**Mini position servo for hired-out model aircraft**

**Who and why**
- The buyer hires radio-controlled aircraft to clubs and schools. Beginners land hard, jam control surfaces and fly all day.
- It wants one servo, 15 mm thick, for wings and tails, that its own bench can open with hand tools.

**Performance**
- 1.96 N·m peak at 8.4 V, for seconds
- 9 kg pull on a 20 mm arm at 7.4 V, for seconds
- 0.5 N·m lasting, held or swept
- 600° per second, unloaded, at 8.4 V
- At most 7.6 W drawn at the lasting torque
- Travel ±50°; free play at the output at most 1°
- Driven past its travel at full torque, it must not harm itself

**Fit**
- Case at most 15 mm thick, for a cut-out of 36 × 15.5 mm in a split tray that closes round it, with 8 mm free below the tray at one end for the lead
- Four mounting points on 41.5 × 7.5 mm, with rubber bushes that need 4.8 mm holes
- At most 26 mm below the mounting face, and 18 mm above it with the arm fitted
- At most 55 g with arm and plug
- Arms fit the standard 25-tooth, 5.9 mm servo spline and an M3 screw

**Supply and signal**
- 6.0 to 8.4 V DC from the receiver; three-way servo plug at 2.54 mm pitch
- Standard command pulse, 3.3 or 5 V

**Environment and service**
- −10 to 40 °C, dust, grass cuttings and dew
- Arm changed, and centre and travel set, with the case closed

**Volume, cost and making**
- 5,000 a year; at most €32 each to make
- We have a general precision shop with presses, moulding, machining, gear cutting, sheet work, printing and heat treatment. Suppliers cover castings, forgings, electronics, motors, springs, bearings and fasteners.

# The design

**Two hundred to one in fifteen millimetres**

The peak torque is 98 N on a 20 mm arm. The 9 kg pull is 88 N, or 1.77 N·m, and has to be there at 7.4 V. So I have three cases: a few seconds at full torque, 0.5 N·m for hours, and a surface jammed against its stop.

The motor comes first, because it fills the case. A coreless brushed motor of 14.8 × 17.5 mm gives 21,000 rpm unloaded at 8.4 V, and 19 mN·m at stall for 4.9 A. One 15 mm long would save 2.5 mm of case and about 3 g. But it has 2.15 Ω, and with its winding above about 65 °C that passes 8.4 V / 3.3 A = 2.55 Ω, so the 3.3 A for the peak no longer flows. The longer one has 27% more magnet, so 1.7 Ω at the same speed, and 2.3 Ω at 110 °C. A brushless motor has no brushes to wear, which would suit hire work, but it needs a three-phase bridge and more elaborate control. At €32 I stay with brushes. For the same reason a potentiometer reads the output, not a magnetic encoder.

Speed and torque then pin down the ratio. I limit the motor to 3.3 A, or 12.6 mN·m, and assume 75% efficiency over the train. That needs 1,960 / (12.6 × 0.75) = 207:1. For speed, 21,000 rpm / 208 is 101 rpm, or 605° per second. A ratio 10% higher misses the speed and one 10% lower misses the torque, so it is 208:1.

The gear room is 13.4 mm wide between 0.8 mm walls, so no wheel can be much over 13 mm. Four meshes would be cheaper than five. The last wheel needs module 0.4 for strength, which gives 12:31. Even with 42-tooth wheels of module 0.3 on the other three, driven by 9, 9 and 12 teeth, I reach only 197:1, with wheels that fit nowhere but on the centre line. So there are five meshes: 9:18, 9:35, 9:35, 12:32 and 12:31.

Four compound gears run on three fixed pins. The first and third share a pin. The fourth has one to itself, and so has the whole height for its two loaded faces. The first and third pins stand 1.1 mm off the centre line. With all pins in line, the second gear's 2 mm nose would run 0.15 mm into the motor pinion; offset, it clears by 0.2 mm.

**Following the load to the horn**

The last mesh carries 1,960 / 6.2 = 316 N at the pitch circle. Over a 3.95 mm face at module 0.4 that is 200 MPa before tooth form and root notch, which about triple it. I estimate 650 MPa at the root, so this pair is case-hardened 16MnCr5. The third wheel sees 320 N·mm / 5.25 mm = 61 N, or 145 MPa on the same basis, and is steel too. The second wheel sees only 40 MPa, so the first two wheels and the motor pinion are phosphor bronze and skip hardening.

All gears are turned and hobbed. Each compound gear is two pieces, because a hob cannot run out against a larger wheel. The wheel is broached to fit over shortened teeth of its pinion and pressed on, 0.015 mm tight. The teeth carry the torque; the press only keeps the wheel in place. Pressing closes the pinion's bore slightly, so the bores are lapped afterwards. I send that work out.

The 1.5 mm pin works hardest. The fourth wheel loads it with 184 N and the second pinion with 67 N, which puts up to 85 N on the lower support. Then 85 × 5.7 / 0.33 is about 1,470 MPa. Only a hardened pin held at both ends stands that, and barely: ISO 8734 allows 550 HV, which yields at about 1,550 MPa, so I should order harder ones. The pins are pressed into the deck and guided in the gear cover. For the cover to go on all three at once, their holes keep to a 0.02 mm position zone in both pieces. That takes 0.04 mm of play and the guides have 0.02 mm, so the zones must be halved.

Plain bushes would be cheaper for the output, but they would wear under the horn's side pull and add play. I use a 4 × 9 × 2.5 ball bearing in the deck and a 6 × 12 × 3 in the cover, 12.65 mm apart between centres. The tooth force of 349 N gives the upper one 161 N, and 98 N on the horn adds 141 N. That is about 300 N against a static rating of 295 N. The lower one has about 230 N against 227 N. A larger one above would leave almost no wall in the crown, and one below would cut into the output's stop, so both stay just over their rating at stall. That is open: I need the same sizes with more balls, or a new crown and stop.

A dog under the output wheel meets the deck 105° either side of neutral. It bears on 0.85 × 2.1 mm at a radius of 5.1 mm, so full torque gives 386 N and about 216 MPa. 6061-T6 yields at about 276 MPa, so it takes that as a steady push. The lower bearing does not: the dog's 386 N and the teeth's 349 N together put about 365 N on it, against its 227 N. So the controller eases off within 10° of a stop.

**Case, heat and grit**

Holding 0.5 N·m takes 0.9 A, and 0.9² × 1.7 Ω makes 1.4 W in the motor cold, and 1.7 W with the winding at 80 °C. A moulded nylon case would be cheapest. But along 15 mm of a 1 mm wall, about 95 mm² in section, nylon resists by some 500 K/W and aluminium by about 1. Nylon would leave the heat at the motor, and it would not hold the pin holes to 0.02 mm. Die-cast aluminium would need three tools and still have every seat machined. At 5,000 a year I mill all three case pieces from 6061-T6 and anodise them. The deck's seats are finished in one set-up, and so are the gear cover's.

The motor's bore is 14.9 mm in a 15 mm case, which would leave 0.05 mm of wall. I cut a 4.1 mm window through each side instead; at its edges the wall is 0.34 mm. Open, the windows would let in dust, so a soft polyurethane sealant closes them along their edges, flush. Silicone would be the usual choice, but its vapour can foul the brushes. A greased gap of 0.05 mm round the output journal guards the upper bearing. The label sits 0.3 mm deep, so it adds nothing to the thickness.

The potentiometer hangs under the deck, coaxial with the output, and its flatted shaft enters one way only. The board lies below it, bedded in the same sealant against the undersides of two rails of the body, with a polyester film on the floor beneath. Two wires run to the motor and three to the potentiometer; none crosses a moving joint. The three-core lead leaves through a rubber grommet squeezed in the lower seam.

The horn is moulded in 30% glass-filled nylon. Its arm sees about 48 MPa where the hub's gusset ends, 9 mm from the axis.

**Building and opening it**

Pins and lower bearing are pressed into the body, then the motor is screwed to the deck from above and the potentiometer from below. Gears and shims stack from above: first, second, output, fourth, third. The gear cover follows with its bearing. Below, the grommet goes in, the wires are soldered, the board is laid down and the firmware loaded. The bottom cover closes the case. Four M1.6 × 20 screws run from the underside through to the gear cover. That saves a second set of screws, but opening the bottom also frees the top, so the bench must hold the gear cover down. The windows are sealed last; the bench cuts the sealant round the bottom cover to open it, and renews it afterwards.

**Against the brief**

- **Peak 1.96 N·m:** not shown. A cool motor gives 12.6 mN·m × 208 × 0.75 = 1.97 N·m, under 1% to spare on an estimated efficiency, so the current limit may have to rise. Gears and pins are to be tested; the bearings, just over their static rating, must be changed first. At 110 °C the winding's 2.3 Ω leaves 0.25 Ω of the 2.55 Ω for bridge, shunt and lead, but a hot magnet gives less torque per ampere, so a hot motor may still fall short; then it needs a motor of lower resistance. How long it holds the peak from warm is to be tested: 3.3 A puts some 19 W into under 2 g of copper, which is 24 K a second or more.
- **9 kg at 7.4 V:** at 75% efficiency a cool motor needs about 3 A of the 3.3 A the controller allows, too close to call; the same test covers the train. The motor is to be tried hot here as well, with the same remedy, because 7.4 V / 3 A = 2.47 Ω leaves only 0.17 Ω for bridge, shunt and lead, and a hot magnet gives less torque per ampere.
- **0.5 N·m lasting:** held, I estimate a rise of 30 K, so 70 °C on a 40 °C day, to be tested. Swept as fast as the power limit allows, it is missed: about 3.2 W stays inside, for a rise of some 55 K. As the case nears 75 °C the firmware therefore slows the sweep, down toward the 1.7 W of holding; I ask the buyer what speed serves.
- **Speed:** to be tested. The motor's unloaded speed gives 605° per second, but drag in the train of more than about 0.16 mN·m at the motor takes it below 600°. Then it needs a faster winding.
- **Power:** to be tested. At full speed the motor's 0.9 A × 8.4 V would be 7.56 W and the logic's 10 mA adds 0.08 W, which is 0.04 W over the limit. So at this load the firmware slows the sweep until the bridge draws no more than 0.85 A, whatever the train loses: 7.14 + 0.08 = 7.22 W.
- **Travel:** met by the mechanism, ±50° against stops at ±105°. Firmware is still to be written, so pulse response and setting through the lead are to be tested.
- **Free play:** the last mesh alone gives 0.02 / 6.2 mm = 0.18°. I estimate 0.7° in all, to be tested.
- **Driven past travel:** to be tested. The deck takes the steady push of full torque, but the lower bearing would be loaded to about 1.6 times its static rating and could dent. So within 10° of a stop the firmware holds the motor to 1.5 A, which brings the bearing to 365 × 1.5 / 3.3 = 166 N and leaves room for a train better than 75%. The default travel stays clear of the stop. A blow at full speed is to be tested.
- **Hard landings, flying all day:** not shown. The shock through the horn is to be worked out, and wear of brushes, potentiometer and bronze gears tested.
- **Fit:** met, except that the general ±0.2 mm lets the case grow to 15.2 mm thick; that size needs a tolerance with no plus. The case is 35.5 × 15 mm, the grommet takes 3.2 of the 8 mm left for the lead, and the lug holes match the bushes. It reaches 25.5 mm below the mounting face, and 15.6 mm above, over the horn screw.
- **Mass:** to be weighed. I specify the 55 g that the brief allows; the pieces with horn and plug add up to about 51 g. The lead and the board's parts come on top, and may use up most of the 4 g left.
- **Spline, horn screw and plug:** met. The plug is rated 3 A lasting, so 3.3 A is for seconds only.
- **Supply and pulse voltages:** to be tested once the board's circuit is drawn.
- **Cold, dust, grass and dew:** to be tested; the windows are the weak spot, and are sealed before the dust test. How the brushes wear beside the sealant is to be tested too.
- **Service:** met for hand tools and for changing the arm with the case closed.
- **€32:** not costed; the gears, lapping and milled case must be priced before release. The brushed motor, potentiometer, unground teeth and absence of casting tools serve it.

**Not yet in the model below**

- Firmware, with its limits for stop, sweep and power: this holds up release.
- The board's parts, whose room is to be checked, and the label.
- The changes named above: harder pins, halved zones for their holes, stronger output bearings and a case thickness with no plus tolerance.

design.py (build123d, millimetres) builds the pieces and their assembly, and ends with product, the parts list, where each made piece names the folder of its shop programs. Its other words: bodies: what moves as one, the first standing still; joins: how the copies of a body hold; joints: a tree, each at 0 in the pose drawn; couples: gears, screws, belts and cables; cables: drawn only; order: each copy with the way it comes from, and how far; show: about six seconds of the product at work; yearly: how many are made in a year; spec: the ratings, loads, sizes and flows of such a product; drives: what moves each axis; tools: tool points with their payload; tolerances: datums, sizes and fits that matter, by piece. Part 1 of 2:

FILE: design.py
"""Mini servo, 15 mm thick: milled case, coreless motor, five spur meshes, potentiometer and control board.

Pieces are drawn with the servo upright: x along the case, z toward the output, from 23 mm below the mounting face."""
from math import acos, atan2, cos, degrees, pi, radians, sin, sqrt, tan

from build123d import *


# ---- Case, outside
LENGTH, WIDTH, TOP, BOTTOM, CORNER_R = 35.5, 15, 32.5, -2.5, 1.2  # the bottom lies below z = 0 to make room for the motor
END, SIDE = LENGTH / 2, WIDTH / 2
LOWER_SEAM, UPPER_SEAM, COVER_TOP = 6.3, 20.4, 30.5
BOTTOM_CHAMFER, TOP_CHAMFER, BEVEL, LEAD_IN = 0.35, 0.3, 2.5, 0.2
CROWN_R, CROWN_NOSE_R, CROWN_TOP, BOSS_R = 6.7, 3.2, 31.9, 5.5  # raised top over the bearing and the pins, and the boss round the output
LUG_Z, LUG_T, LUG_SPAN, LUG_R, LUG_CHAMFER, LUG_ROOT = 23, 2.3, 47.8, 1.5, 0.2, 0.35
LUG_PITCH, LUG_HOLE, LUG_SLOT = (41.5, 7.5), 4.8, 2.5  # mini servo mounting pattern, for rubber bushes
RECESS, RECESS_R, RECESS_TOP, RECESS_EDGE_R = 3.3, 2, 3.9, 0.4
SCREW_PITCH = (32.5, 12)
GROOVE_Z, GROOVE_W, GROOVE_PITCH, GROOVES, GROOVE_R = 8.3, 1, 2.2, 5, 5
RELIEF = 0.3  # depth of the label recess, and of the grooves on the flats
GROOVE_RUN_OUT = SIDE + 0.03  # at the motor end the groove floor rises out of the side
LABEL_X, LABEL_R = (-11.5, 3.6), 2.5  # the same on the far side
LABEL_Z = (GROOVE_Z, GROOVE_Z + (GROOVES - 1) * GROOVE_PITCH + GROOVE_W)
MOTOR_X, WINDOW_W, WINDOW_Z, MOTOR_FACE = 8.65, 4.1, 0.5, 18.3
LEAD_Z, CORE_D = 5.8, 1.3
FLANGE, NOSE_ROOT, NOSE_TIP = (6.1, 3.8), (5.5, 3.3), (4.9, 2.8)  # grommet sections: wide, high
FLANGE_L, NOSE_L, GROMMET_R, GROMMET_EDGE_R = 1.4, 1.8, 0.9, 0.2
GROMMET_SEAM = (0.1, 0.25)  # the bead along its parting line: high, wide

# ---- Screws
M16, M16_PITCH, M16_CLEAR = 1.6, 0.35, 1.7
CASE_SCREW_L, CASE_HEAD = 20, (2.6, 1)
SHORT_SCREW_L, SHORT_HEAD = 3, (3.2, 1.3)  # ISO 7045 M1.6
M3, M3_PITCH, HORN_SCREW_L, HORN_HEAD, HORN_KEY = 3, 0.5, 6, (5.7, 1.65), 2  # ISO 7380 M3
CASE_THREAD, POT_THREAD, HORN_THREAD = (4.3, 5), (3.1, 3.8), (6, 15.5)  # tapped depth, drilled depth; the output is bored deep for lightness

# ---- Gear train, 208 : 1. Pinion 0 is the motor's, wheel 5 the output's; pinion k drives wheel k + 1
# At 1.96 N m the three steel meshes bear about 2000 MPa on the flank (2400 allowed at stall) and 650 at the root; at 0.5 N m, 1000 and 165
MODULE = (0.3, 0.3, 0.3, 0.3, 0.4)
PINION_TEETH = (9, 9, 9, 12, 12)
WHEEL_TEETH = (18, 35, 35, 32, 31)
PRESSURE_ANGLE, SHIFT = 25, 0.3  # the shift is plus on each pinion and minus on its wheel
ADDENDUM = (0.85, 0.85, 0.85, 0.9, 0.9)  # the pinions' tips are shortened to a land of 0.4 module
BACKLASH = (0.015, 0.015, 0.015, 0.01, 0.01)  # taken off each gear's teeth; the last two pairs are matched on a rolling tester
STEP = [wheel / pinion for pinion, wheel in zip(PINION_TEETH, WHEEL_TEETH)]
CENTRES = [m * (pinion + wheel) / 2 for m, pinion, wheel in zip(MODULE, PINION_TEETH, WHEEL_TEETH)]
STAGGER = 1.1  # the first and the third pin stand off the middle, so that the third clears the motor pinion
FIRST_X = MOTOR_X - sqrt(CENTRES[0] ** 2 - STAGGER ** 2)
PINS = [(FIRST_X, STAGGER), (FIRST_X - sqrt(CENTRES[3] ** 2 - STAGGER ** 2), 0), (FIRST_X + CENTRES[1], STAGGER)]
PIN_OF = {1: 0, 2: 2, 3: 0, 4: 1}  # the fourth gear has its pin to itself, and so the whole height for its faces
OUTPUT_X = PINS[1][0] - CENTRES[4]
AXES = [(MOTOR_X, 0), *(PINS[pin] for pin in PIN_OF.values()), (OUTPUT_X, 0)]
FACE = {1: 1.3, 2: 1.4, 3: 1.4, 4: 2.7, 5: 3.95}
PINION_L = {0: 1.5, 1: 3.25, 2: 8.6, 3: 5.2, 4: 6.9}
SEAT_D = {1: 2.95, 2: 2.95, 3: 3.85, 4: 5.1}  # each wheel is broached, and pressed on its pinion's shortened teeth
SEAT_PRESS = 0.015  # on the diameter, over the whole width of each tooth's tip
WHEEL_BORE = {1: 2.5, 2: 2.5, 3: 3.35, 4: 4.45}  # the drilled hole that the broach starts from; it clears the pinion's root fillets
NOSE, NOSE_D = {1: 0, 2: 1.65, 3: 0, 4: 0}, 2  # the second pinion's plain nose lifts its wheel over the motor pinion
HEAD_DOWN = (3, 4)  # these gears have their wheels on top
MOTOR_SHAFT, SHAFT_FLAT = 1.5, 0.65  # the flat's distance from the axis
END_PLAY, PRESS, LIGHT_PRESS, GEAR_BREAK = 0.05, 0.02, 0.01, 0.08
PIN_D, PIN_L, PIN_TOP = (1.5, 2, 1.2), (12, 14, 12), 31.1
PIN_PLAY = (0.02, 0.015, 0.02)  # the reamed bores are lapped to this once their wheels are on; no machine here laps
SHIM_T, SHIM_D, SHIM_PLAY = 0.1, (3, 4, 2.2), 0.05  # a hard thrust shim lies at each end of each gear
GEAR_BORE = (2 * SHAFT_FLAT - 0.05, *(PIN_D[pin] + PIN_PLAY[pin] for pin in PIN_OF.values()))

# ---- Case, inside
DECK, BAY_TOP, CEILING, UPPER_CEILING = 20.9, 24.6, 28.1, 29.8
GEAR_ROOM_END, GEAR_ROOM_Y, GEAR_ROOM_R, SPIGOT_PLAY = 16.95, 6.7, (6.6, 5.6), 0.06
POCKET_R = (5.58, 1.4, 2.1)  # in the ceiling, round each pin: for the third wheel, beside it, and for the second pinion
MOTOR_BORE, MOTOR_SCREW_Y, MOTOR_SCREW_Z, MOTOR_SCREW_BORE = 14.9, 4.25, 19.5, 3.5
ROOM_X, ROOM_Y, ROOM_R, ROOM_TOP = (-16.75, 0.4), 5.85, (4, 3.1), 15  # the body's room for the potentiometer
FLOOR, TRAY_X, TRAY_R, BAY_Y, BAY_R = -1.6, -13.75, 1.6, 3.5, 1.1  # the bottom cover's tray, and its bay for the grommet
LEDGE_Z, LEDGE_END, LEDGE_Y = 4.25, 1, 6.6
RAIL_X, RAIL_Z = (-12, -0.8), 5.15
PEG_X, PEG_Y, PEG_R, PEG_Z = -6, 6.95, 1, 4.45  # a peg on each rail enters a notch of the board
NECK, INNER_FLANGE, INNER_FLANGE_L = (5, 2.4), (5.4, 3.4), 0.8
NOTCH = (NECK[0], NECK[1] - 0.2)  # squeezes the grommet's rubber by 18% onto the lead
SEAT_LEAD_IN, PILOT_PLAY = 0.1, 0.02
PIN_FOOT = [PIN_TOP - length for length in PIN_L]
PIN_SEAT_D, PIN_GUIDE_D = [d - LIGHT_PRESS for d in PIN_D], [d + PILOT_PLAY for d in PIN_D]  # in the deck, and in the cover
PIN_GUIDE_TOP = PIN_TOP + 2 * END_PLAY
PIN_POSITION = 0.02  # the zone of each pin's hole, in the deck and in the cover, so that the cover goes on all three pins at once
DOG_WAY_Z, DOG_WAY_R, DOG_WAY_CORNER, STOP_HALF_ANGLE, STOP_R = 18.6, 6, 0.52, 63, 4.65
SPACE = SHIM_T + END_PLAY
GEAR_FOOT = {0: DECK + 0.1, 1: DECK + SPACE, 2: DECK + SPACE, 3: UPPER_CEILING - SPACE, 4: CEILING - SPACE}
SHIM_Z = [(DECK, GEAR_FOOT[1] + PINION_L[1], UPPER_CEILING - SHIM_T), (DECK, CEILING - SHIM_T), (DECK, UPPER_CEILING - SHIM_T)]

# ---- Output
LOWER_BEARING, UPPER_BEARING = (4, 9, 2.5), (6, 12, 3)  # L-940 and MR126: bore, outside, width
LOWER_SEAT, UPPER_SEAT, BEARING_RELIEF = 16, 31.4, (10.4, 0.15)
SHAFT_HOLE = UPPER_BEARING[0] + 0.1  # a greased gap round the journal keeps grit out of the upper bearing
LOWER_BORE, UPPER_BORE = LOWER_BEARING[1] - LIGHT_PRESS, UPPER_BEARING[1] - LIGHT_PRESS  # N7
OUTPUT_WHEEL_Z, SHANK_D, COLLAR_D, ROOT_FILLET = 21.1, 5, 6.9, 0.3
JOURNAL_D = (LOWER_BEARING[0] - 0.005, UPPER_BEARING[0] - 0.005)  # g5: both slide in, so that the cover lifts off
COLLAR_TOP, JOURNAL_TOP = UPPER_SEAT - UPPER_BEARING[2] - 2 * END_PLAY, 32.3  # end play under the upper bearing
SPLINE_TEETH, SPLINE_D, SPLINE_ROOT, SPLINE_LAND = 25, 5.9, 5.4, 0.12  # standard 25-tooth servo spline, with V serrations
SPLINE_Z, SPLINE_TOP, SPLINE_RELIEF = 32.8, 36.1, 5.3  # takes horns with sockets to 3.5 deep
KEY_D, KEY_FLAT, KEY_CORNER, SOCKET_DEPTH = 2, 0.6, 0.52, 2.2  # the potentiometer's shaft has one flat, and enters one way only
DOG_Z, DOG_R, DOG_HALF_ANGLE, DOG_FILLET = 18.8, 5.5, 12, 1.25  # meets the ends of its way in the deck 105 degrees from neutral
TRAVEL, NEUTRAL = 50, 3 * 360 / SPLINE_TEETH
HUB_D, HUB_Z, HUB_STEP, GUSSET_R = 9.2, 32.9, 0.2, 9
HORN_TOP, ARM_T, ARM_TIP_D, HORN_PARTING, HORN_DRAFT, HORN_SLOPE = 36.9, 2.9, 6.4, 34.9, 1, 32  # the arm clears the crown by 2.1, for a Z-bend
HORN_REACH, HORN_HOLE, HORN_HOLE_PITCH, HORN_HOLES, HORN_SCREW_HOLE = 20, 1.5, 3, 4, 3.2

MOTOR_D, CAN_Z, CAP_Z = 14.8, 1.3, 0.8
CAP_KEY, CAP_KEY_X = (1.6, 0.7), -2.1  # the cap's key in a notch of the can's rim: wide, high; the same on the far side
CAN_BORE, FRONT_PLATE, MAGNET_D, MAGNET_Z, CAP_SPIGOT = 12.2, 2.8, 9.8, 3.6, 0.7  # the can returns the flux of a two-pole N42SH magnet
WINDING_D, COMMUTATOR_Z, MOTOR_PILOT = (10.2, 11.8), 2.3, (3.5, 2)
MOTOR_TAG, MOTOR_TAG_AT = (0.3, 1.2, 1.7), (-3.5, 1.2)

# ---- Potentiometer, board, film and plug
POT_D, POT_H, POT_PILOT, POT_SHAFT = 9, 4, (6.5, 0.8), 3
POT_EAR, POT_EAR_R, POT_EAR_T = (6.3, 3.7), 1.9, 0.6
POT_TAG, POT_TAG_X, POT_TAG_PITCH = (0.3, 0.9, 1.5), 3.5, 1.8
BOARD_T, BOARD_PLAY, PEG_PLAY, TONGUE_X, TONGUE_Y = 0.8, 0.15, 0.08, -15.5, 2.8
BOARD_Z = RAIL_Z - BOARD_T  # bedded on the rails in soft polyurethane sealant; the ledge leaves room for the thickest board
LEAD_PAD_X, MOTOR_PAD_X, POT_PAD_X = -13.7, -4.9, -0.15
MOTOR_WIRE_D, POT_WIRE_D, POT_LOOP_X = 0.8, 0.5, -12
FILM_T, FILM_PLAY = 0.2, 0.25
PLUG, PLUG_PITCH, PLUG_KEY, CONTACT = (14, 7.9, 2.7), 2.54, 0.7, (11, 1.6)  # JR servo plug
PLUG_AT = (-21, -22, PLUG[2] / 2)

UP = (Align.CENTER, Align.CENTER, Align.MIN)
DOWN = (Align.CENTER, Align.CENTER, Align.MAX)


def corners(pitch):
    return [(sx * pitch[0] / 2, sy * pitch[1] / 2) for sx in (-1, 1) for sy in (-1, 1)]


CASE_SCREWS, LUG_HOLES = corners(SCREW_PITCH), corners(LUG_PITCH)
MOTOR_SCREWS = [(MOTOR_X, side * MOTOR_SCREW_Y) for side in (-1, 1)]
POT_SCREWS = [(OUTPUT_X + POT_EAR[0], side * POT_EAR[1]) for side in (-1, 1)]
PEGS = [(PEG_X, side * PEG_Y) for side in (-1, 1)]
GROOVE_LEVELS = [GROOVE_Z + k * GROOVE_PITCH for k in range(GROOVES)]


def level(z):
    return Plane.XY.offset(z)


def pad(x0, x1, half, r0=0, r1=0):
    """A rectangle from x0 to x1, with corner radius r0 at the one end and r1 at the other."""
    with BuildSketch() as sketch:
        with Locations(((x0 + x1) / 2, 0)):
            Rectangle(x1 - x0, 2 * half)
        for x, r in ((x0, r0), (x1, r1)):
            if r:
                fillet([v for v in sketch.vertices() if abs(v.X - x) < 1e-6], r)
    return sketch.sketch


def pear(x0, r0, x1, r1):
    """Two circles on the x axis, joined by their tangents."""
    a = acos((r0 - r1) / (x1 - x0))
    p, q = (x0 + r0 * cos(a), r0 * sin(a)), (x1 + r1 * cos(a), r1 * sin(a))
    with BuildSketch() as sketch:
        with BuildLine():
            ThreePointArc(p, (x0 - r0, 0), (p[0], -p[1]))
            Line((p[0], -p[1]), (q[0], -q[1]))
            ThreePointArc((q[0], -q[1]), (x1 + r1, 0), q)
            Line(q, p)
        make_face()
    return sketch.sketch


def half_section(points):
    """A section of (radius, z) points, to revolve about z."""
    with BuildSketch(Plane.XZ) as sketch:
        with BuildLine():
            Polyline(*points, close=True)
        make_face()
    return sketch.sketch


def blind_hole(d, core, depth, drilled, way, point=0.3):
    """The section of a tapped or reamed blind hole that runs up (way 1) or down (-1) from z = 0."""
    points = [(0, 0), (d / 2, 0), (d / 2, depth), (core / 2, depth), (core / 2, drilled), (0, drilled + point * core)]
    return half_section([(r, way * z) for r, z in points])


def polar(r, angle):
    return r * cos(angle), r * sin(angle)


def tip_d(module, teeth, shift, addendum, thin):
    return module * (teeth + 2 * addendum + 2 * shift)


def flank(module, teeth, shift, thin, foot, tip, points=5):
    """One involute flank between two diameters, as (radius, angle from the tooth's middle)."""
    a, pitch_r = radians(PRESSURE_ANGLE), module * teeth / 2
    base_r = pitch_r * cos(a)
    at_base = (module * (pi / 2 + 2 * shift * tan(a)) - thin) / (2 * pitch_r) + tan(a) - a
    radii = [(foot + (tip - foot) * k / (points - 1)) / 2 for k in range(points)]
    rolls = [acos(min(base_r / r, 1)) for r in radii]
    return [(r, at_base - tan(roll) + roll) for r, roll in zip(radii, rolls)]


def toothed(teeth, side, root):
    """The outline of a gear with that flank and root diameter; one tooth points along +x."""
    (foot_r, foot_a), (tip_r, tip_a), pitch = side[0], side[-1], 2 * pi / teeth
    with BuildSketch() as sketch:
        with BuildLine():
            for middle in (k * pitch for k in range(teeth)):
                Spline(*[polar(r, middle - a) for r, a in side])
                ThreePointArc(*[polar(tip_r, middle + a) for a in (-tip_a, 0, tip_a)])
                Spline(*[polar(r, middle + a) for r, a in reversed(side)])
                ThreePointArc(polar(foot_r, middle + foot_a), polar(root / 2, middle + pitch / 2), polar(foot_r, middle + pitch - foot_a))
        make_face()
    return sketch.sketch


def pinion_data(k):
    return MODULE[k], PINION_TEETH[k], SHIFT, ADDENDUM[k], BACKLASH[k]


def wheel_data(k):
    return MODULE[k - 1], WHEEL_TEETH[k - 1], -SHIFT, 1, BACKLASH[k - 1]


def gear_outline(module, teeth, shift, addendum, thin, beyond=0):
    """Involute teeth with rounded roots."""
    root, tip = module * (teeth - 2.5 + 2 * shift), tip_d(module, teeth, shift, addendum, thin)
    return toothed(teeth, flank(module, teeth, shift, thin, root + module / 2, tip + beyond), root)


def spline_outline(press=0):
    """The serrations of the output, or of a socket that is tight on them."""
    tip, root, pitch = (SPLINE_D - press) / 2, (SPLINE_ROOT - press) / 2, 2 * pi / SPLINE_TEETH
    land = SPLINE_LAND / SPLINE_D
    tooth = [(root, land - pitch / 2), (tip, -land), (tip, land), (root, pitch / 2 - land)]
    with BuildSketch() as sketch:
        Polygon(*[polar(r, n * pitch + a) for n in range(SPLINE_TEETH) for r, a in tooth], align=None)
    return sketch.sketch


def key_outline(press=0):
    """The section of the potentiometer shaft's end, or of a socket that is tight on it."""
    with BuildSketch() as sketch:
        Circle((KEY_D - press) / 2)
        with Locations((KEY_FLAT - press / 2, 0)):
            Rectangle(KEY_D, KEY_D, align=(Align.MIN, Align.CENTER), mode=Mode.SUBTRACT)
        fillet([v for v in sketch.vertices() if abs(v.Y) > 0.1], KEY_CORNER)
    return sketch.sketch


def flatted_shaft(press=0):
    """The section of the motor shaft's end, or of a hole that is tight on it."""
    with BuildSketch() as sketch:
        Circle((MOTOR_SHAFT - press) / 2)
        with Locations((SHAFT_FLAT - press / 2, 0)):
            Rectangle(MOTOR_SHAFT, MOTOR_SHAFT, align=(Align.MIN, Align.CENTER), mode=Mode.SUBTRACT)
    return sketch.sketch


def broached_hole(k):
    """The hole in wheel k: its lands are arcs, tight on the ground tips of its pinion's shortened teeth."""
    side = flank(MODULE[k], PINION_TEETH[k], SHIFT, 0, WHEEL_BORE[k], SEAT_D[k] - SEAT_PRESS, points=4)
    return toothed(PINION_TEETH[k], side, WHEEL_BORE[k])


# ---- Case


def bottom_outline():
    """The bottom face, with its four corner recesses."""
    with BuildSketch() as sketch:
        Rectangle(LENGTH, WIDTH)
        with GridLocations(LENGTH, WIDTH, 2, 2):
            RectangleRounded(2 * RECESS, 2 * RECESS, RECESS_R, mode=Mode.SUBTRACT)
        fillet([v for v in sketch.vertices() if abs(v.X) > END - 1e-6 or abs(v.Y) > SIDE - 1e-6], RECESS_EDGE_R)
    return sketch.sketch


def tray_outline(inset=0):
    return pad(TRAY_X + inset, MOTOR_X + ROOM_Y - inset, ROOM_Y - inset, TRAY_R, ROOM_Y - inset - 0.05)


def ledge_outline(inset=0):
    return pad(TRAY_X + inset, LEDGE_END - inset, LEDGE_Y - inset, TRAY_R - inset, TRAY_R - inset)


def make_bottom_cover():
    with BuildPart() as cover:
        extrude(level(BOTTOM) * bottom_outline(), RECESS_TOP - BOTTOM)
        chamfer(cover.edges().group_by(Axis.Z)[0], BOTTOM_CHAMFER)
        extrude(level(RECESS_TOP) * pad(-END, END, SIDE, CORNER_R, CORNER_R), LOWER_SEAM - RECESS_TOP)
        # tray, grommet bay, board ledge and motor seat
        extrude(level(FLOOR) * tray_outline(), LOWER_SEAM - BOTTOM, mode=Mode.SUBTRACT)
        extrude(level(FLOOR) * pad(ROOM_X[0], OUTPUT_X, BAY_Y, BAY_R), LOWER_SEAM - BOTTOM, mode=Mode.SUBTRACT)
        extrude(level(LEDGE_Z) * ledge_outline(), LOWER_SEAM, mode=Mode.SUBTRACT)
        extrude(level(LOWER_SEAM) * ledge_outline(-LEAD_IN), 2 * LEAD_IN, dir=(0, 0, -1), taper=45, mode=Mode.SUBTRACT)
        with Locations((MOTOR_X, 0, WINDOW_Z)):
            Cylinder(MOTOR_BORE / 2, LOWER_SEAM, align=UP, mode=Mode.SUBTRACT)
            Box(WINDOW_W, WIDTH + 2, LOWER_SEAM, align=UP, mode=Mode.SUBTRACT)
        with Locations((-END, 0, LEAD_Z)):
            Box(4, *NOTCH, mode=Mode.SUBTRACT)
        with Locations(*CASE_SCREWS):
            Cylinder(M16_CLEAR / 2, LOWER_SEAM, align=UP, mode=Mode.SUBTRACT)
    return cover.part


def groove_outline():
    """What one pair of cooling grooves takes from the two ends of the body."""
    floor_end = END - RELIEF
    with BuildSketch() as sketch:
        add(pad(-END - 1, LABEL_X[0], SIDE + 1))
        add(pad(floor_end - GROOVE_R, END + 1, SIDE + 1))
        add(pad(-floor_end, 0, SIDE - RELIEF, GROOVE_R), mode=Mode.SUBTRACT)
        add(pad(0, floor_end, GROOVE_RUN_OUT, 0, GROOVE_R), mode=Mode.SUBTRACT)
    return sketch.sketch


def gear_room_outline(inset=0):
    return pad(inset - GEAR_ROOM_END, GEAR_ROOM_END - inset, GEAR_ROOM_Y - inset, *(r - inset for r in GEAR_ROOM_R))


def dog_way_outline():
    """The recess of the deck in which the output gear's dog swings; the sector that is left is its stop."""
    with BuildSketch() as sketch:
        with Locations((OUTPUT_X, 0)):
            Circle(DOG_WAY_R)
            Polygon((0, 0), *[polar(WIDTH * 2, radians(180 + a)) for a in (-STOP_HALF_ANGLE, STOP_HALF_ANGLE)], align=None, mode=Mode.SUBTRACT)
            Circle(STOP_R)
        fillet([v for v in sketch.vertices() if v.X < OUTPUT_X and abs(v.Y) > STOP_R], DOG_WAY_CORNER)
    return sketch.sketch


def rails_outline():
    return pad(*RAIL_X, LEDGE_Y - SPIGOT_PLAY)


def pegs_outline():
    with BuildSketch() as sketch:
        with Locations(*PEGS):
            Circle(PEG_R)
        add(rails_outline(), mode=Mode.INTERSECT)
    return sketch.sketch


def make_body():
    with BuildPart() as body:
        extrude(level(LOWER_SEAM) * pad(-END, END, SIDE, CORNER_R, CORNER_R), UPPER_SEAM - LOWER_SEAM)
        for z in GROOVE_LEVELS:
            extrude(level(z) * groove_outline(), GROOVE_W, dir=(0, 0, 1), mode=Mode.SUBTRACT)
        label = pad(*LABEL_X, (LABEL_Z[1] - LABEL_Z[0]) / 2, 0, LABEL_R)
        for side in (-1, 1):
            floor = Plane((0, side * (SIDE - RELIEF), sum(LABEL_Z) / 2), x_dir=(1, 0, 0), z_dir=(0, side, 0))
            extrude(floor * label, 1, mode=Mode.SUBTRACT)
        with Locations((MOTOR_X, 0, MOTOR_FACE)):
            Cylinder(MOTOR_BORE / 2, MOTOR_FACE, align=DOWN, mode=Mode.SUBTRACT)
            Box(WINDOW_W, WIDTH + 2, MOTOR_FACE, align=DOWN, mode=Mode.SUBTRACT)
        with Locations((-END, 0, LEAD_Z)):
            Box(4, *NOTCH, mode=Mode.SUBTRACT)
        # rails that locate the bottom cover and carry the board, their pegs, and the potentiometer's room
        extrude(level(RAIL_Z) * rails_outline(), LOWER_SEAM - RAIL_Z)
        extrude(level(PEG_Z) * pegs_outline(), RAIL_Z - PEG_Z, dir=(0, 0, 1))
        extrude(level(ROOM_TOP) * pad(*ROOM_X, ROOM_Y, *ROOM_R), -ROOM_TOP, mode=Mode.SUBTRACT)
        for at in POT_SCREWS:
            revolve(Pos(*at, ROOM_TOP) * blind_hole(M16, M16 - M16_PITCH, *POT_THREAD, 1), Axis((*at, 0), (0, 0, 1)), mode=Mode.SUBTRACT)
        # the deck is the spigot for the gear cover; the dog's way and the seats
        extrude(level(UPPER_SEAM) * gear_room_outline(SPIGOT_PLAY), DECK - UPPER_SEAM)
        extrude(level(DOG_WAY_Z) * dog_way_outline(), DECK - DOG_WAY_Z, dir=(0, 0, 1), mode=Mode.SUBTRACT)
        with Locations((MOTOR_X, 0, DECK)):
            Hole(MOTOR_PILOT[0] / 2)
        with Locations(*[(*at, DECK) for at in MOTOR_SCREWS]):
            CounterBoreHole(M16_CLEAR / 2, MOTOR_SCREW_BORE / 2, DECK - MOTOR_SCREW_Z)
        with Locations((OUTPUT_X, 0, DECK)):
            CounterBoreHole(POT_PILOT[0] / 2, LOWER_BORE / 2, DECK - LOWER_SEAT)
        with Locations((OUTPUT_X, 0, DOG_WAY_Z)):
            Cone(LOWER_BORE / 2 - SEAT_LEAD_IN, LOWER_BORE / 2 + SEAT_LEAD_IN, 2 * SEAT_LEAD_IN, align=DOWN, mode=Mode.SUBTRACT)
        for at, foot, d in zip(PINS, PIN_FOOT, PIN_SEAT_D):
            with Locations((*at, DECK)):
                Cylinder(d / 2, DECK - foot, align=DOWN, mode=Mode.SUBTRACT)
                Cone(d / 2 - SEAT_LEAD_IN, d / 2 + SEAT_LEAD_IN, 2 * SEAT_LEAD_IN, align=DOWN, mode=Mode.SUBTRACT)
        with Locations(*[(*at, UPPER_SEAM) for at in CASE_SCREWS]):
            Hole(M16_CLEAR / 2)
    return body.part


def lug_plate():
    """Both lugs, with their slotted holes and broken edges."""
    with BuildPart() as plate:
        with BuildSketch(level(LUG_Z)):
            RectangleRounded(LUG_SPAN, WIDTH, LUG_R)
            with Locations(*LUG_HOLES):
                Circle(LUG_HOLE / 2, mode=Mode.SUBTRACT)
            with GridLocations(LUG_SPAN, LUG_PITCH[1], 2, 2):
                Rectangle(LUG_SPAN - LUG_PITCH[0], LUG_SLOT, mode=Mode.SUBTRACT)
        extrude(amount=LUG_T)
        chamfer(plate.edges().filter_by(Plane.XY), LUG_CHAMFER)
        extrude(level(LUG_Z) * pad(-END - LUG_ROOT, END + LUG_ROOT, SIDE), LUG_T)
    return plate.part


def crown_outline():
    return pear(OUTPUT_X, CROWN_R, PINS[2][0], CROWN_NOSE_R)


def upper_room_outline(inset=0):
    """Above the second wheel the gear room ends sooner, to leave a wall under the bevel."""
    return pad(inset - GEAR_ROOM_END, END - BEVEL - inset, GEAR_ROOM_Y - inset, GEAR_ROOM_R[0] - inset, GEAR_ROOM_R[1] - inset)


def make_gear_cover():
    with BuildPart() as cover:
        extrude(level(UPPER_SEAM) * pad(-END, END, SIDE, CORNER_R, CORNER_R), COVER_TOP - UPPER_SEAM)
        chamfer(cover.edges().group_by(Axis.Z)[-1], TOP_CHAMFER)
        bevel = half_section([(END - BEVEL, COVER_TOP), (END, COVER_TOP - BEVEL), (END, COVER_TOP)])
        extrude(bevel, WIDTH, both=True, mode=Mode.SUBTRACT)
        add(lug_plate())
        extrude(level(COVER_TOP) * crown_outline(), CROWN_TOP - COVER_TOP, dir=(0, 0, 1))
        chamfer(cover.edges().group_by(Axis.Z)[-1], TOP_CHAMFER)
        with Locations((OUTPUT_X, 0, CROWN_TOP)):
            Cylinder(BOSS_R, TOP - CROWN_TOP, align=UP)
        chamfer(cover.edges().group_by(Axis.Z)[-1], TOP_CHAMFER)
        # gear room, bearing seat, pockets and guides round the pins, and tapped corners
        extrude(level(UPPER_SEAM) * gear_room_outline(), BAY_TOP - UPPER_SEAM, mode=Mode.SUBTRACT)
        chamfer(cover.faces().sort_by(Axis.Z)[0].inner_wires()[0].edges(), LEAD_IN)
        extrude(level(BAY_TOP) * upper_room_outline(), CEILING - BAY_TOP, mode=Mode.SUBTRACT)
        with Locations((OUTPUT_X, 0, CEILING)):
            Cylinder(UPPER_BORE / 2, UPPER_SEAT - CEILING, align=UP, mode=Mode.SUBTRACT)
            Cylinder(BEARING_RELIEF[0] / 2, UPPER_SEAT - CEILING + BEARING_RELIEF[1], align=UP, mode=Mode.SUBTRACT)
            Cylinder(SHAFT_HOLE / 2, TOP, align=UP, mode=Mode.SUBTRACT)
            Cone(UPPER_BORE / 2 + LEAD_IN, UPPER_BORE / 2 - LEAD_IN, 2 * LEAD_IN, align=UP, mode=Mode.SUBTRACT)
        for at, r, d in zip(PINS, POCKET_R, PIN_GUIDE_D):
            with Locations((*at, UPPER_CEILING)):
                Cylinder(r, UPPER_CEILING - CEILING, align=DOWN, mode=Mode.SUBTRACT)
                Cylinder(d / 2, PIN_GUIDE_TOP - UPPER_CEILING, align=UP, mode=Mode.SUBTRACT)
                Cone(d / 2 + SEAT_LEAD_IN, d / 2 - SEAT_LEAD_IN, 2 * SEAT_LEAD_IN, align=UP, mode=Mode.SUBTRACT)
        for at in CASE_SCREWS:
            revolve(Pos(*at, UPPER_SEAM) * blind_hole(M16, M16 - M16_PITCH, *CASE_THREAD, 1), Axis((*at, 0), (0, 0, 1)), mode=Mode.SUBTRACT)
    return cover.part


# ---- Gears


def pinion_section(k):
    """A pinion's blank, from the wheel's end up: the wheel's seat, then the full teeth."""
    tip, length, c = tip_d(*pinion_data(k)) / 2, PINION_L[k], GEAR_BREAK
    bore = GEAR_BORE[k] / 2
    if k == 0:
        return [(bore, 0), (tip - c, 0), (tip, c), (tip, length - c), (tip - c, length), (bore, length)]
    seat, nose, shoulder = SEAT_D[k] / 2, NOSE[k], NOSE[k] + FACE[k]
    foot = [(NOSE_D / 2, 0), (NOSE_D / 2, nose), (seat - c, nose), (seat, nose + c)] if nose else [(seat - c, 0), (seat, c)]
    return [(bore, 0), *foot, (seat, shoulder), (tip, shoulder), (tip, length - c), (tip - c, length), (bore, length)]


def make_pinion(k):
    with BuildPart() as pinion:
        revolve(half_section(pinion_section(k)), Axis.Z)
        extrude(gear_outline(*pinion_data(k), beyond=0.01), PINION_L[k], dir=(0, 0, 1), mode=Mode.INTERSECT)
    return pinion.part


def make_wheel(k):
    with BuildPart() as wheel:
        extrude(gear_outline(*wheel_data(k)), FACE[k], dir=(0, 0, 1))
        extrude(broached_hole(k), FACE[k], dir=(0, 0, 1), mode=Mode.SUBTRACT)
    return wheel.part


def make_motor_pinion():
    with BuildPart() as pinion:
        add(make_pinion(0))
        extrude(flatted_shaft(PRESS), PINION_L[0], mode=Mode.SUBTRACT)
    return pinion.part


def make_first_pinion():
    return make_pinion(1)


def make_second_pinion():
    return make_pinion(2)


def make_third_pinion():
    return make_pinion(3)


def make_fourth_pinion():
    return make_pinion(4)


def make_first_wheel():
    return make_wheel(1)


def make_second_wheel():
    return make_wheel(2)


def make_third_wheel():
    return make_wheel(3)


def make_fourth_wheel():
    return make_wheel(4)


def dog_outline():
    """The output gear's shank with its stop dog."""
    with BuildSketch() as sketch:
        Circle(DOG_R)
        Polygon((0, 0), *[polar(WIDTH, radians(a)) for a in (-DOG_HALF_ANGLE, DOG_HALF_ANGLE)], align=None, mode=Mode.INTERSECT)
        Circle(SHANK_D / 2)
        fillet([v for v in sketch.vertices() if 0 < v.X < SHANK_D / 2], DOG_FILLET)
    return sketch.sketch


def make_output_gear():
    """Drawn at neutral: the dog and the socket's flat lie toward +x, and the potentiometer is at the middle of its track."""
    lower, upper, shoulder = JOURNAL_D[0] / 2, JOURNAL_D[1] / 2, LOWER_SEAT + LOWER_BEARING[2]
    wheel_top = OUTPUT_WHEEL_Z + FACE[5]
    with BuildPart() as gear:
        revolve(half_section([
            (0, LOWER_SEAT), (lower - LEAD_IN, LOWER_SEAT), (lower, LOWER_SEAT + LEAD_IN), (lower, shoulder),
            (SHANK_D / 2, shoulder), (SHANK_D / 2, OUTPUT_WHEEL_Z), (COLLAR_D / 2, OUTPUT_WHEEL_Z), (COLLAR_D / 2, COLLAR_TOP),
            (upper, COLLAR_TOP), (upper, JOURNAL_TOP - SEAT_LEAD_IN), (upper - SEAT_LEAD_IN, JOURNAL_TOP),
            (SPLINE_RELIEF / 2, JOURNAL_TOP), (SPLINE_RELIEF / 2, SPLINE_Z), (0, SPLINE_Z)]), Axis.Z)
        extrude(level(OUTPUT_WHEEL_Z) * gear_outline(*wheel_data(5)), FACE[5], dir=(0, 0, 1))
        roots = gear.edges().filter_by(GeomType.CIRCLE).filter_by_position(Axis.Z, wheel_top - 0.01, wheel_top + 0.01)
        fillet([edge for edge in roots if edge.is_closed], ROOT_FILLET)
        extrude(level(DOG_Z) * dog_outline(), OUTPUT_WHEEL_Z - DOG_Z, dir=(0, 0, 1))
        extrude(level(SPLINE_Z) * spline_outline(), SPLINE_TOP - SPLINE_Z)
        tip, lead = SPLINE_D / 2, 2 * LEAD_IN
        revolve(half_section([(tip - lead, SPLINE_TOP), (tip + lead, SPLINE_TOP - 2 * lead), (tip + lead, SPLINE_TOP)]), Axis.Z, mode=Mode.SUBTRACT)
        revolve(Pos(0, 0, SPLINE_TOP) * blind_hole(M3, M3 - M3_PITCH, *HORN_THREAD, -1, 0.18), Axis.Z, mode=Mode.SUBTRACT)
        extrude(level(LOWER_SEAT) * key_outline(PRESS), SOCKET_DEPTH, dir=(0, 0, 1), mode=Mode.SUBTRACT)
        with Locations((0, 0, LOWER_SEAT)):
            Cone(KEY_D / 2 + LEAD_IN, 0, KEY_D / 2 + LEAD_IN, align=UP, mode=Mode.SUBTRACT)
    return gear.part


# ---- Moulded and cut pieces


def make_horn():
    with BuildPart() as horn:
        outline = pear(0, HUB_D / 2, HORN_REACH, ARM_TIP_D / 2)
        extrude(level(HORN_PARTING) * outline, HORN_TOP - HORN_PARTING, dir=(0, 0, 1), taper=HORN_SLOPE)
        extrude(level(HORN_PARTING) * outline, HORN_PARTING - HUB_Z, dir=(0, 0, -1), taper=HORN_DRAFT)
        under, far = HORN_TOP - ARM_T, 2 * HORN_REACH
        revolve(half_section([(HUB_D / 2 - HUB_STEP, HUB_Z), (far, HUB_Z), (far, under), (GUSSET_R, under)]), Axis.Z, mode=Mode.SUBTRACT)
        extrude(level(HUB_Z) * spline_outline(PRESS), SPLINE_TOP - HUB_Z, mode=Mode.SUBTRACT)
        with Locations((0, 0, HUB_Z)):
            Cone(SPLINE_D / 2 + SEAT_LEAD_IN, SPLINE_ROOT / 2 - SEAT_LEAD_IN, (SPLINE_D - SPLINE_ROOT) / 2, align=UP, mode=Mode.SUBTRACT)
        with Locations((0, 0, HORN_TOP)):
            Hole(HORN_SCREW_HOLE / 2)
        with Locations(*[(HORN_REACH - k * HORN_HOLE_PITCH, 0, HORN_TOP) for k in range(HORN_HOLES)]):
            Hole(HORN_HOLE / 2)
    return horn.part


def make_grommet():
    """Along x; x = 0 lies on the end of the case."""
    wall = END + ROOM_X[0]
    with BuildPart() as grommet:
        for x, size in ((-FLANGE_L - NOSE_L, NOSE_TIP), (-FLANGE_L, NOSE_ROOT)):
            with BuildSketch(Plane.YZ.offset(x)):
                RectangleRounded(*size, GROMMET_R)
        loft()
        for x, length, size in ((-FLANGE_L, FLANGE_L, FLANGE), (0, wall, NECK), (wall, INNER_FLANGE_L, INNER_FLANGE)):
            with BuildSketch(Plane.YZ.offset(x)):
                RectangleRounded(*size, GROMMET_R)
            extrude(amount=length)
        ends = grommet.faces().filter_by(Axis.X).sort_by(Axis.X)[:2]
        fillet([edge for face in ends for edge in face.outer_wire().edges()], GROMMET_EDGE_R)
        high, tip = GROMMET_SEAM[0], -FLANGE_L - NOSE_L + GROMMET_EDGE_R
        side = [(tip, NOSE_TIP[0] / 2 + high), (-FLANGE_L, NOSE_ROOT[0] / 2 + high), (GROMMET_EDGE_R - FLANGE_L, FLANGE[0] / 2 + high), (0, FLANGE[0] / 2 + high)]
        with BuildSketch():
            Polygon(*[(x, -y) for x, y in side], *side[::-1], align=None)
        extrude(amount=GROMMET_SEAM[1] / 2, both=True)
        with BuildSketch(Plane.YZ):
            SlotOverall(3 * CORE_D, CORE_D)
        extrude(amount=WIDTH, both=True, mode=Mode.SUBTRACT)
    return grommet.part


def board_outline():
    with BuildSketch() as sketch:
        add(ledge_outline(BOARD_PLAY))
        add(pad(TONGUE_X, OUTPUT_X, TONGUE_Y, 0.5))
        fillet([v for v in sketch.vertices() if abs(v.X - TRAY_X - BOARD_PLAY) < 1e-6 and abs(v.Y) < BAY_Y], 0.6)
        with Locations(*PEGS):
            Circle(PEG_R + PEG_PLAY, mode=Mode.SUBTRACT)
    return sketch.sketch


def make_board():
    with BuildPart() as board:
        extrude(board_outline(), BOARD_T, dir=(0, 0, 1))
    return board.part


def make_film():
    with BuildPart() as film:
        extrude(tray_outline(FILM_PLAY), FILM_T)
    return film.part


# ---- Bought pieces


def make_pan_screw(d, length, head):
    r, high = head[0] / 2, head[1]
    with BuildPart() as screw:
        Cylinder(r, high, align=UP)
        fillet(screw.edges().sort_by(Axis.Z)[-1], high / 2)
        Cylinder(d / 2, length, align=DOWN)
        chamfer(screw.edges().sort_by(Axis.Z)[0], d / 8)
        wing = half_section([(-0.65 * r, high), (-0.2 * r, high / 4), (0.2 * r, high / 4), (0.65 * r, high)])
        for angle in (0, 90):
            extrude(Rot(0, 0, angle) * wing, d / 8, both=True, mode=Mode.SUBTRACT)
    return screw.part


def make_button_screw():
    r, high = HORN_HEAD[0] / 2, HORN_HEAD[1]
    with BuildPart() as screw:
        with BuildSketch(Plane.XZ):
            with BuildLine():
                rim = Polyline((0.4 * r, high), (0, high), (0, 0), (r, 0), (r, high / 6))
                RadiusArc(rim @ 1, rim @ 0, -r)
            make_face()
        revolve(axis=Axis.Z)
        Cylinder(M3 / 2, HORN_SCREW_L, align=DOWN)
        chamfer(screw.edges().sort_by(Axis.Z)[0], M3 / 8)
        with BuildSketch(level(high)):
            RegularPolygon(HORN_KEY / 2, 6, major_radius=False)
        extrude(amount=-2 * high / 3, mode=Mode.SUBTRACT)
    return screw.part


def make_shim(pin):
    with BuildPart() as shim:
        Cylinder(SHIM_D[pin] / 2, SHIM_T, align=UP)
        Hole((PIN_D[pin] + SHIM_PLAY) / 2)
    return shim.part


def make_dowel(d, length):
    with BuildPart() as dowel:
        Cylinder(d / 2, length, align=UP)
        chamfer(dowel.edges().filter_by(GeomType.CIRCLE), d / 10)
    return dowel.part


def make_ring(size, inner):
    """A bearing's inner ring, or its outer ring with the balls and cage."""
    bore, outside, width = size
    split = bore + (outside - bore) / 4
    with BuildPart() as ring:
        with BuildSketch():
            Circle(split / 2 if inner else outside / 2)
            Circle(bore / 2 if inner else split / 2 + 0.02, mode=Mode.SUBTRACT)
        extrude(amount=width)
        chamfer(ring.edges().filter_by(GeomType.CIRCLE).group_by(SortBy.RADIUS)[0 if inner else -1], 0.1)
        if not inner:
            with Locations((0, 0, 0), (0, 0, width)):
                Cylinder((outside - (outside - bore) / 4) / 2, 0.4, mode=Mode.SUBTRACT)
    return ring.part


def cap_keys():
    """Where the brush cap's two keys lie in the can's rim."""
    with BuildSketch(level(CAN_Z)) as sketch:
        with Locations((CAP_KEY_X, 0)):
            Rectangle(CAP_KEY[0], WIDTH)
        Circle(CAN_BORE / 2 - 0.1, mode=Mode.SUBTRACT)
    return sketch.sketch


def make_motor_can():
    """The can with its front plate, and the magnet that stands inside the winding."""
    bore, plate = MOTOR_SHAFT / 2 + 0.02, MOTOR_FACE - FRONT_PLATE
    pilot, nose = (MOTOR_PILOT[0] - PILOT_PLAY) / 2, MOTOR_FACE + MOTOR_PILOT[1]
    with BuildPart() as can:
        revolve(half_section([
            (bore, MAGNET_Z), (MAGNET_D / 2, MAGNET_Z), (MAGNET_D / 2, plate), (CAN_BORE / 2, plate), (CAN_BORE / 2, CAN_Z),
            (MOTOR_D / 2, CAN_Z), (MOTOR_D / 2, MOTOR_FACE - 0.4), (MOTOR_D / 2 - 0.4, MOTOR_FACE), (pilot, MOTOR_FACE),
            (pilot, nose - LEAD_IN), (pilot - LEAD_IN, nose), (bore, nose)]), Axis.Z)
        with Locations(*[(0, y, MOTOR_FACE) for _, y in MOTOR_SCREWS]):
            Cylinder(M16 / 2, FRONT_PLATE - 0.3, align=DOWN, mode=Mode.SUBTRACT)
        extrude(cap_keys(), CAP_KEY[1], dir=(0, 0, 1), mode=Mode.SUBTRACT)
    return can.part


def make_motor_cap():
    with BuildPart() as cap:
        extrude(cap_keys(), CAP_KEY[1], dir=(0, 0, 1))
        with Locations((0, 0, CAP_Z)):
            Cylinder(MOTOR_D / 2 - 0.1, MOTOR_FACE, align=UP, mode=Mode.INTERSECT)
            Cylinder(MOTOR_D / 2 - 0.1, CAN_Z - CAP_Z, align=UP)
            Cylinder(CAN_BORE / 2, CAN_Z - CAP_Z + CAP_SPIGOT, align=UP)
        with Locations((0, 0, CAN_Z)):
            Cylinder(MOTOR_SHAFT / 2 + 0.02, CAP_SPIGOT, align=UP, mode=Mode.SUBTRACT)
        with Locations(*[(MOTOR_TAG_AT[0], side * MOTOR_TAG_AT[1], CAP_Z) for side in (-1, 1)]):
            Box(*MOTOR_TAG, align=DOWN)
    return cap.part


def make_motor_rotor():
    """Shaft, commutator disc and cup winding."""
    shaft, top = MOTOR_SHAFT / 2, GEAR_FOOT[0]
    inside, outside, rim, disc = WINDING_D[0] / 2, WINDING_D[1] / 2, MOTOR_FACE - FRONT_PLATE - 0.4, MAGNET_Z - 0.3
    with BuildPart() as rotor:
        revolve(half_section([
            (0, CAN_Z + END_PLAY), (shaft, CAN_Z + END_PLAY), (shaft, COMMUTATOR_Z), (outside, COMMUTATOR_Z), (outside, rim),
            (inside, rim), (inside, disc), (shaft, disc), (shaft, top), (0, top)]), Axis.Z)
        extrude(level(top) * flatted_shaft(), PINION_L[0])
    return rotor.part


def make_potentiometer():
    with BuildPart() as pot:
        with Locations((0, 0, ROOM_TOP)):
            Cylinder(POT_D / 2, POT_H, align=DOWN)
            Cylinder((POT_PILOT[0] - PILOT_PLAY) / 2, POT_PILOT[1], align=UP)
        chamfer(pot.edges().sort_by(Axis.Z)[-1], LEAD_IN)
        with BuildSketch(level(ROOM_TOP)):
            for side in (-1, 1):
                SlotCenterPoint((POT_EAR[0] / 2, side * POT_EAR[1] / 2), (POT_EAR[0], side * POT_EAR[1]), 2 * POT_EAR_R)
            with Locations(*[(POT_EAR[0], side * POT_EAR[1]) for side in (-1, 1)]):
                Circle(M16_CLEAR / 2, mode=Mode.SUBTRACT)
        extrude(amount=-POT_EAR_T)
        with Locations((0, 0, ROOM_TOP - POT_H / 2)):
            Cylinder(POT_SHAFT / 2 + 0.02, POT_H, align=UP, mode=Mode.SUBTRACT)
        with Locations(*[(POT_TAG_X, k * POT_TAG_PITCH, ROOM_TOP - POT_H) for k in (-1, 0, 1)]):
            Box(*POT_TAG, align=DOWN)
    return pot.part


def make_potentiometer_shaft():
    foot, neck, tip = ROOM_TOP - POT_H / 2 + END_PLAY, LOWER_SEAT - 0.2, LOWER_SEAT + SOCKET_DEPTH - 0.3
    with BuildPart() as shaft:
        with Locations((0, 0, foot)):
            Cylinder(POT_SHAFT / 2, neck - foot, align=UP)
        extrude(level(neck) * key_outline(), tip - neck, dir=(0, 0, 1))
        chamfer(shaft.edges().group_by(Axis.Z)[-1], LEAD_IN)
    return shaft.part


def make_plug():
    """Along +x from the end that the lead enters; two bevelled edges key it."""
    with BuildPart() as plug:
        Box(*PLUG, align=(Align.MIN, Align.CENTER, Align.CENTER))
        chamfer(plug.edges().filter_by(Axis.X).group_by(Axis.Z)[0], PLUG_KEY)
        with GridLocations(0, PLUG_PITCH, 1, 3):
            Box(PLUG[0] - 1, CONTACT[1], CONTACT[1], align=(Align.MIN, Align.CENTER, Align.CENTER), mode=Mode.SUBTRACT)
            Box(2 * PLUG[0], 0.9, 0.9, mode=Mode.SUBTRACT)
            with Locations((PLUG[0] / 2, 0, 0)):
                Box(3, CONTACT[1] - 0.2, PLUG[2], align=UP, mode=Mode.SUBTRACT)
    return plug.part


def make_contact():
    with BuildPart() as contact:
        Box(CONTACT[0], CONTACT[1], CONTACT[1], align=(Align.MAX, Align.CENTER, Align.CENTER))
        Box(CONTACT[0], 0.64, 0.64, mode=Mode.SUBTRACT)
    return contact.part


# ---- Assembly

ON_ITS_SIDE = Location((0, 0, SIDE), (-90, 0, 0))


def mesh_angles():
    """The angle of each shaft at which its pinion's teeth lie in the gaps of the next wheel."""
    angle = {5: NEUTRAL}
    for k in (4, 3, 2, 1, 0):
        toward = degrees(atan2(AXES[k][1] - AXES[k + 1][1], AXES[k][0] - AXES[k + 1][0]))
        angle[k] = (toward + 180 + 180 / PINION_TEETH[k] - (angle[k + 1] - toward) * STEP[k]) % (360 / PINION_TEETH[k])
    return angle


def place(x=0, y=0, z=0, turn=0, flip=False):
    return ON_ITS_SIDE * Pos(x, y, z) * Rot(0, 0, turn) * Rot(180 * flip, 0, 0)


def on_shaft(k, lift=0):
    """Where the pinion of shaft k stands, or its wheel."""
    return place(*AXES[k], GEAR_FOOT[k], mesh_angles()[k], k in HEAD_DOWN) * Pos(0, 0, lift)


def spot(x, y, z):
    return list(place(x, y, z).position)

if __name__ == "__main__":
    case_screw = make_pan_screw(M16, CASE_SCREW_L, CASE_HEAD)
    short_screw = make_pan_screw(M16, SHORT_SCREW_L, SHORT_HEAD)
    contact, shims = make_contact(), [make_shim(pin) for pin in range(3)]
    assembly = Compound(children=[
        place() * make_body(),  # Body-1
        place() * make_gear_cover(),  # Gear cover-1
        place() * make_bottom_cover(),  # Bottom cover-1
        *[place(*at, RECESS_TOP, 20, True) * case_screw for at in CASE_SCREWS],  # Case screw
        place(MOTOR_X) * make_motor_can(),  # Motor can-1
        place(MOTOR_X) * make_motor_cap(),  # Motor cap-1
        place(MOTOR_X, turn=mesh_angles()[0]) * make_motor_rotor(),  # Motor rotor-1
        *[place(*at, MOTOR_SCREW_Z) * short_screw for at in MOTOR_SCREWS],  # Motor screw
        place(*PINS[0], PIN_FOOT[0]) * make_dowel(PIN_D[0], PIN_L[0]),  # First gear pin-1
        place(*PINS[1], PIN_FOOT[1]) * make_dowel(PIN_D[1], PIN_L[1]),  # Second gear pin-1
        place(*PINS[2], PIN_FOOT[2]) * make_dowel(PIN_D[2], PIN_L[2]),  # Third gear pin-1
        *[place(*PINS[0], z) * shims[0] for z in SHIM_Z[0]],  # First shim
        *[place(*PINS[1], z) * shims[1] for z in SHIM_Z[1]],  # Second shim
        *[place(*PINS[2], z) * shims[2] for z in SHIM_Z[2]],  # Third shim
        on_shaft(0) * make_motor_pinion(),  # Motor pinion-1
        on_shaft(1) * make_first_pinion(),  # First pinion-1
        on_shaft(1, NOSE[1]) * make_first_wheel(),  # First wheel-1
        on_shaft(2) * make_second_pinion(),  # Second pinion-1
        on_shaft(2, NOSE[2]) * make_second_wheel(),  # Second wheel-1
        on_shaft(3) * make_third_pinion(),  # Third pinion-1
        on_shaft(3, NOSE[3]) * make_third_wheel(),  # Third wheel-1
        on_shaft(4) * make_fourth_pinion(),  # Fourth pinion-1
        on_shaft(4, NOSE[4]) * make_fourth_wheel(),  # Fourth wheel-1
        place(OUTPUT_X, turn=NEUTRAL) * make_output_gear(),  # Output gear-1
        place(OUTPUT_X, 0, LOWER_SEAT) * make_ring(LOWER_BEARING, False),  # Lower outer ring-1
        place(OUTPUT_X, 0, LOWER_SEAT) * make_ring(LOWER_BEARING, True),  # Lower inner ring-1
        place(OUTPUT_X, 0, UPPER_SEAT - UPPER_BEARING[2]) * make_ring(UPPER_BEARING, False),  # Upper outer ring-1
        place(OUTPUT_X, 0, UPPER_SEAT - UPPER_BEARING[2]) * make_ring(UPPER_BEARING, True),  # Upper inner ring-1
        place(OUTPUT_X) * make_horn(),  # Horn-1
        place(OUTPUT_X, 0, HORN_TOP) * make_button_screw(),  # Horn screw-1
        place(OUTPUT_X) * make_potentiometer(),  # Potentiometer-1
        place(OUTPUT_X, turn=NEUTRAL) * make_potentiometer_shaft(),  # Potentiometer shaft-1
        *[place(*at, ROOM_TOP - POT_EAR_T, 0, True) * short_screw for at in POT_SCREWS],  # Potentiometer screw
        place(z=BOARD_Z) * make_board(),  # Control board-1
        place(z=FLOOR) * make_film(),  # Insulating film-1
        place(-END, 0, LEAD_Z) * make_grommet(),  # Grommet-1
        Pos(PLUG_AT) * make_plug(),  # Plug-1
        *[Pos(PLUG_AT) * Pos(PLUG[0] - 1, k * PLUG_PITCH, 0) * contact for k in (-1, 0, 1)],  # Plug contact
    ])


# ---- Wiring

LEAD_WAY = [
    ((LEAD_PAD_X, LEAD_Z, SIDE), (-1, 0, 0), (0, 0, 1)),
    ((-END - FLANGE_L - NOSE_L - 1, LEAD_Z, SIDE), (-1, 0, 0), (0, 0, 1)),
    ((-31, 5.6, 7.8), (-1, -0.15, 0.15), (0.15, 0, 1)),
    ((-38.8, -1.5, 13.2), (0, -1, 0.6), (0, 0.5, 0.85)),
    ((-35.6, -9, 15), (0.35, -1, -0.1), (0.5, 0.1, 0.85)),
    ((-32.5, -18, 7.5), (0.4, -0.55, -0.8), (0.8, 0.6, 0)),
    ((PLUG_AT[0] - 2, *PLUG_AT[1:]), (1, 0, 0), (0, PLUG_PITCH / CORE_D, 0)),
    ((PLUG_AT[0] + 2, *PLUG_AT[1:]), (1, 0, 0), (0, PLUG_PITCH / CORE_D, 0)),
]
ALONG, BACK, UPWARD, DOWNWARD = [-1, 0, 0], [1, 0, 0], [0, 1, 0], [0, -1, 0]


def lead_core(k, finish):
    through = [["case", list(Vector(at) + Vector(across) * k * CORE_D), list(Vector(way).normalized())] for at, way, across in LEAD_WAY]
    return {"d": CORE_D, "finish": finish, "through": through}


def motor_wire(side, finish):
    y, bend = side * MOTOR_TAG_AT[1], 3.1 * MOTOR_WIRE_D
    low = CAP_Z - MOTOR_TAG[2] / 2
    return {"d": MOTOR_WIRE_D, "finish": finish, "through": [
        ["case", spot(MOTOR_X + MOTOR_TAG_AT[0] - MOTOR_TAG[0] / 2, y, low), ALONG],
        ["case", spot(MOTOR_PAD_X + bend, y, low), ALONG],
        ["case", spot(MOTOR_PAD_X, y, low + bend), UPWARD],
        ["case", spot(MOTOR_PAD_X, y, BOARD_Z), UPWARD]]}


def potentiometer_wire(k, finish):
    """Its loop lets it be soldered before the board is laid on the rails."""
    y, bend = k * POT_TAG_PITCH, 3.1 * POT_WIRE_D
    low = RAIL_Z + bend + 0.5
    return {"d": POT_WIRE_D, "finish": finish, "through": [
        ["case", spot(OUTPUT_X + POT_TAG_X - POT_TAG[0] / 2, y, low + 2 * bend), ALONG],
        ["case", spot(POT_LOOP_X, y, low + 2 * bend), ALONG],
        ["case", spot(POT_LOOP_X - bend, y, low + bend), DOWNWARD],
        ["case", spot(POT_LOOP_X, y, low), BACK],
        ["case", spot(POT_PAD_X - bend, y, low), BACK],
        ["case", spot(POT_PAD_X, y, low - bend), DOWNWARD],
        ["case", spot(POT_PAD_X, y, RAIL_Z), DOWNWARD]]}


def thread(male, d, pitch, start, end):
    return {"male": male, "d": d, "pitch": pitch, "from": list(start), "to": list(end)}


ALUMINIUM = {"material": "aluminium 6061-T6", "finish": "#e2e2e0 matt anodised aluminium"}
GEAR_STEEL = {"material": "case-hardening steel 16MnCr5", "finish": "steel"}
BRONZE = {"material": "phosphor bronze", "finish": "bronze"}
MOTOR = "coreless DC motor 14.8 x 17.5 mm, 8.4 V, 21000 rpm, at most 1.7 ohm cold, 19 mN m and 4.9 A at stall"
POTENTIOMETER = "servo potentiometer 5 kOhm linear, 220 degrees, endless"
LOWER, UPPER = "ball bearing L-940 open 4x9x2.5", "ball bearing MR126 open 6x12x3"
JR_PLUG = "JR servo plug, 3 ways at 2.54 mm, 3 A lasting"
GEARS = {k: [f"{name} pinion-1", f"{name} wheel-1"] for k, name in enumerate(("First", "Second", "Third", "Fourth"), 1)}
SHAFTS = ["rotor", "first gear", "second gear", "third gear", "fourth gear", "output"]
DRIVING = ["Motor pinion-1", *(pinion for pinion, _ in GEARS.values())]
DRIVEN = [*(wheel for _, wheel in GEARS.values()), "Output gear-1"]


def put(copies, way, travel=20):
    return {"put": copies, "from": way, "travel": travel}


def compound_gear(k):
    pinion, wheel = GEARS[k]
    return {"group": SHAFTS[k], "steps": [{"put": [pinion]}, put([wheel], UPWARD if k in HEAD_DOWN else DOWNWARD, 5)]}


def pin_pattern(seat, clock, sizes, z):
    """The three pins' holes are measured from the seam, the bearing seat and a far hole that clocks them; one set-up finishes them all."""
    return {"general": "ISO 2768-mK", "datums": [[0, (SIDE + GEAR_ROOM_Y) / 2, UPPER_SEAM], seat, clock],
            "features": [{"at": [x + d / 2, y, z], "position": PIN_POSITION} for (x, y), d in zip(PINS, sizes)]}


product = {
    "name": "Mini servo, 15 mm, aluminium case",
    "yearly": 5000,
    "pieces": {
        "Body": {"folder": "body", **ALUMINIUM},
        "Gear cover": {"folder": "gear_cover", **ALUMINIUM},
        "Bottom cover": {"folder": "bottom_cover", **ALUMINIUM},
        "Motor pinion": {"folder": "motor_pinion", **BRONZE},
        "First pinion": {"folder": "first_pinion", **GEAR_STEEL},
        "Second pinion": {"folder": "second_pinion", **GEAR_STEEL},
        "Third pinion": {"folder": "third_pinion", **GEAR_STEEL},
        "Fourth pinion": {"folder": "fourth_pinion", **GEAR_STEEL},
        "First wheel": {"folder": "first_wheel", **BRONZE},
        "Second wheel": {"folder": "second_wheel", **BRONZE},
        "Third wheel": {"folder": "third_wheel", **GEAR_STEEL},
        "Fourth wheel": {"folder": "fourth_wheel", **GEAR_STEEL},
        "Output gear": {"folder": "output_gear", **GEAR_STEEL},
        "Horn": {"folder": "horn", "material": "PA6-GF30", "finish": "black plastic"},
        "Grommet": {"folder": "grommet", "material": "rubber NBR", "finish": "black rubber"},
        "Insulating film": {"folder": "film", "material": "PET", "finish": "clear"},
        "Control board": {"folder": "board", "material": "FR4", "finish": "green plastic"},
        "Case screw": {"bought": "cross-recess pan head screw M1.6x20, small head", "material": "stainless steel 304", "finish": "#9a9692 polished steel", "grams": 0.34,
                       "threads": [thread(True, M16, M16_PITCH, (0, 0, 0), (0, 0, -CASE_SCREW_L))]},
        "Motor screw": {"bought": "ISO7045 M1.6x3"},
        "Potentiometer screw": {"bought": "ISO7045 M1.6x3"},
        "Horn screw": {"bought": "ISO7380 M3x6"},
        "First gear pin": {"bought": "hardened dowel pin ISO 8734 1.5x12", "material": "bearing steel 100Cr6", "finish": "steel", "grams": 0.17},
        "Second gear pin": {"bought": "hardened dowel pin ISO 8734 2x14", "material": "bearing steel 100Cr6", "finish": "steel", "grams": 0.34},
        "Third gear pin": {"bought": "hardened and ground pin 1.2x12", "material": "bearing steel 100Cr6", "finish": "steel", "grams": 0.11},
        **{f"{name} shim": {"bought": f"hardened shim washer {d:g}x{outside:g}x{SHIM_T:g}", "material": "spring steel", "finish": "steel"}
           for name, d, outside in zip(("First", "Second", "Third"), PIN_D, SHIM_D)},
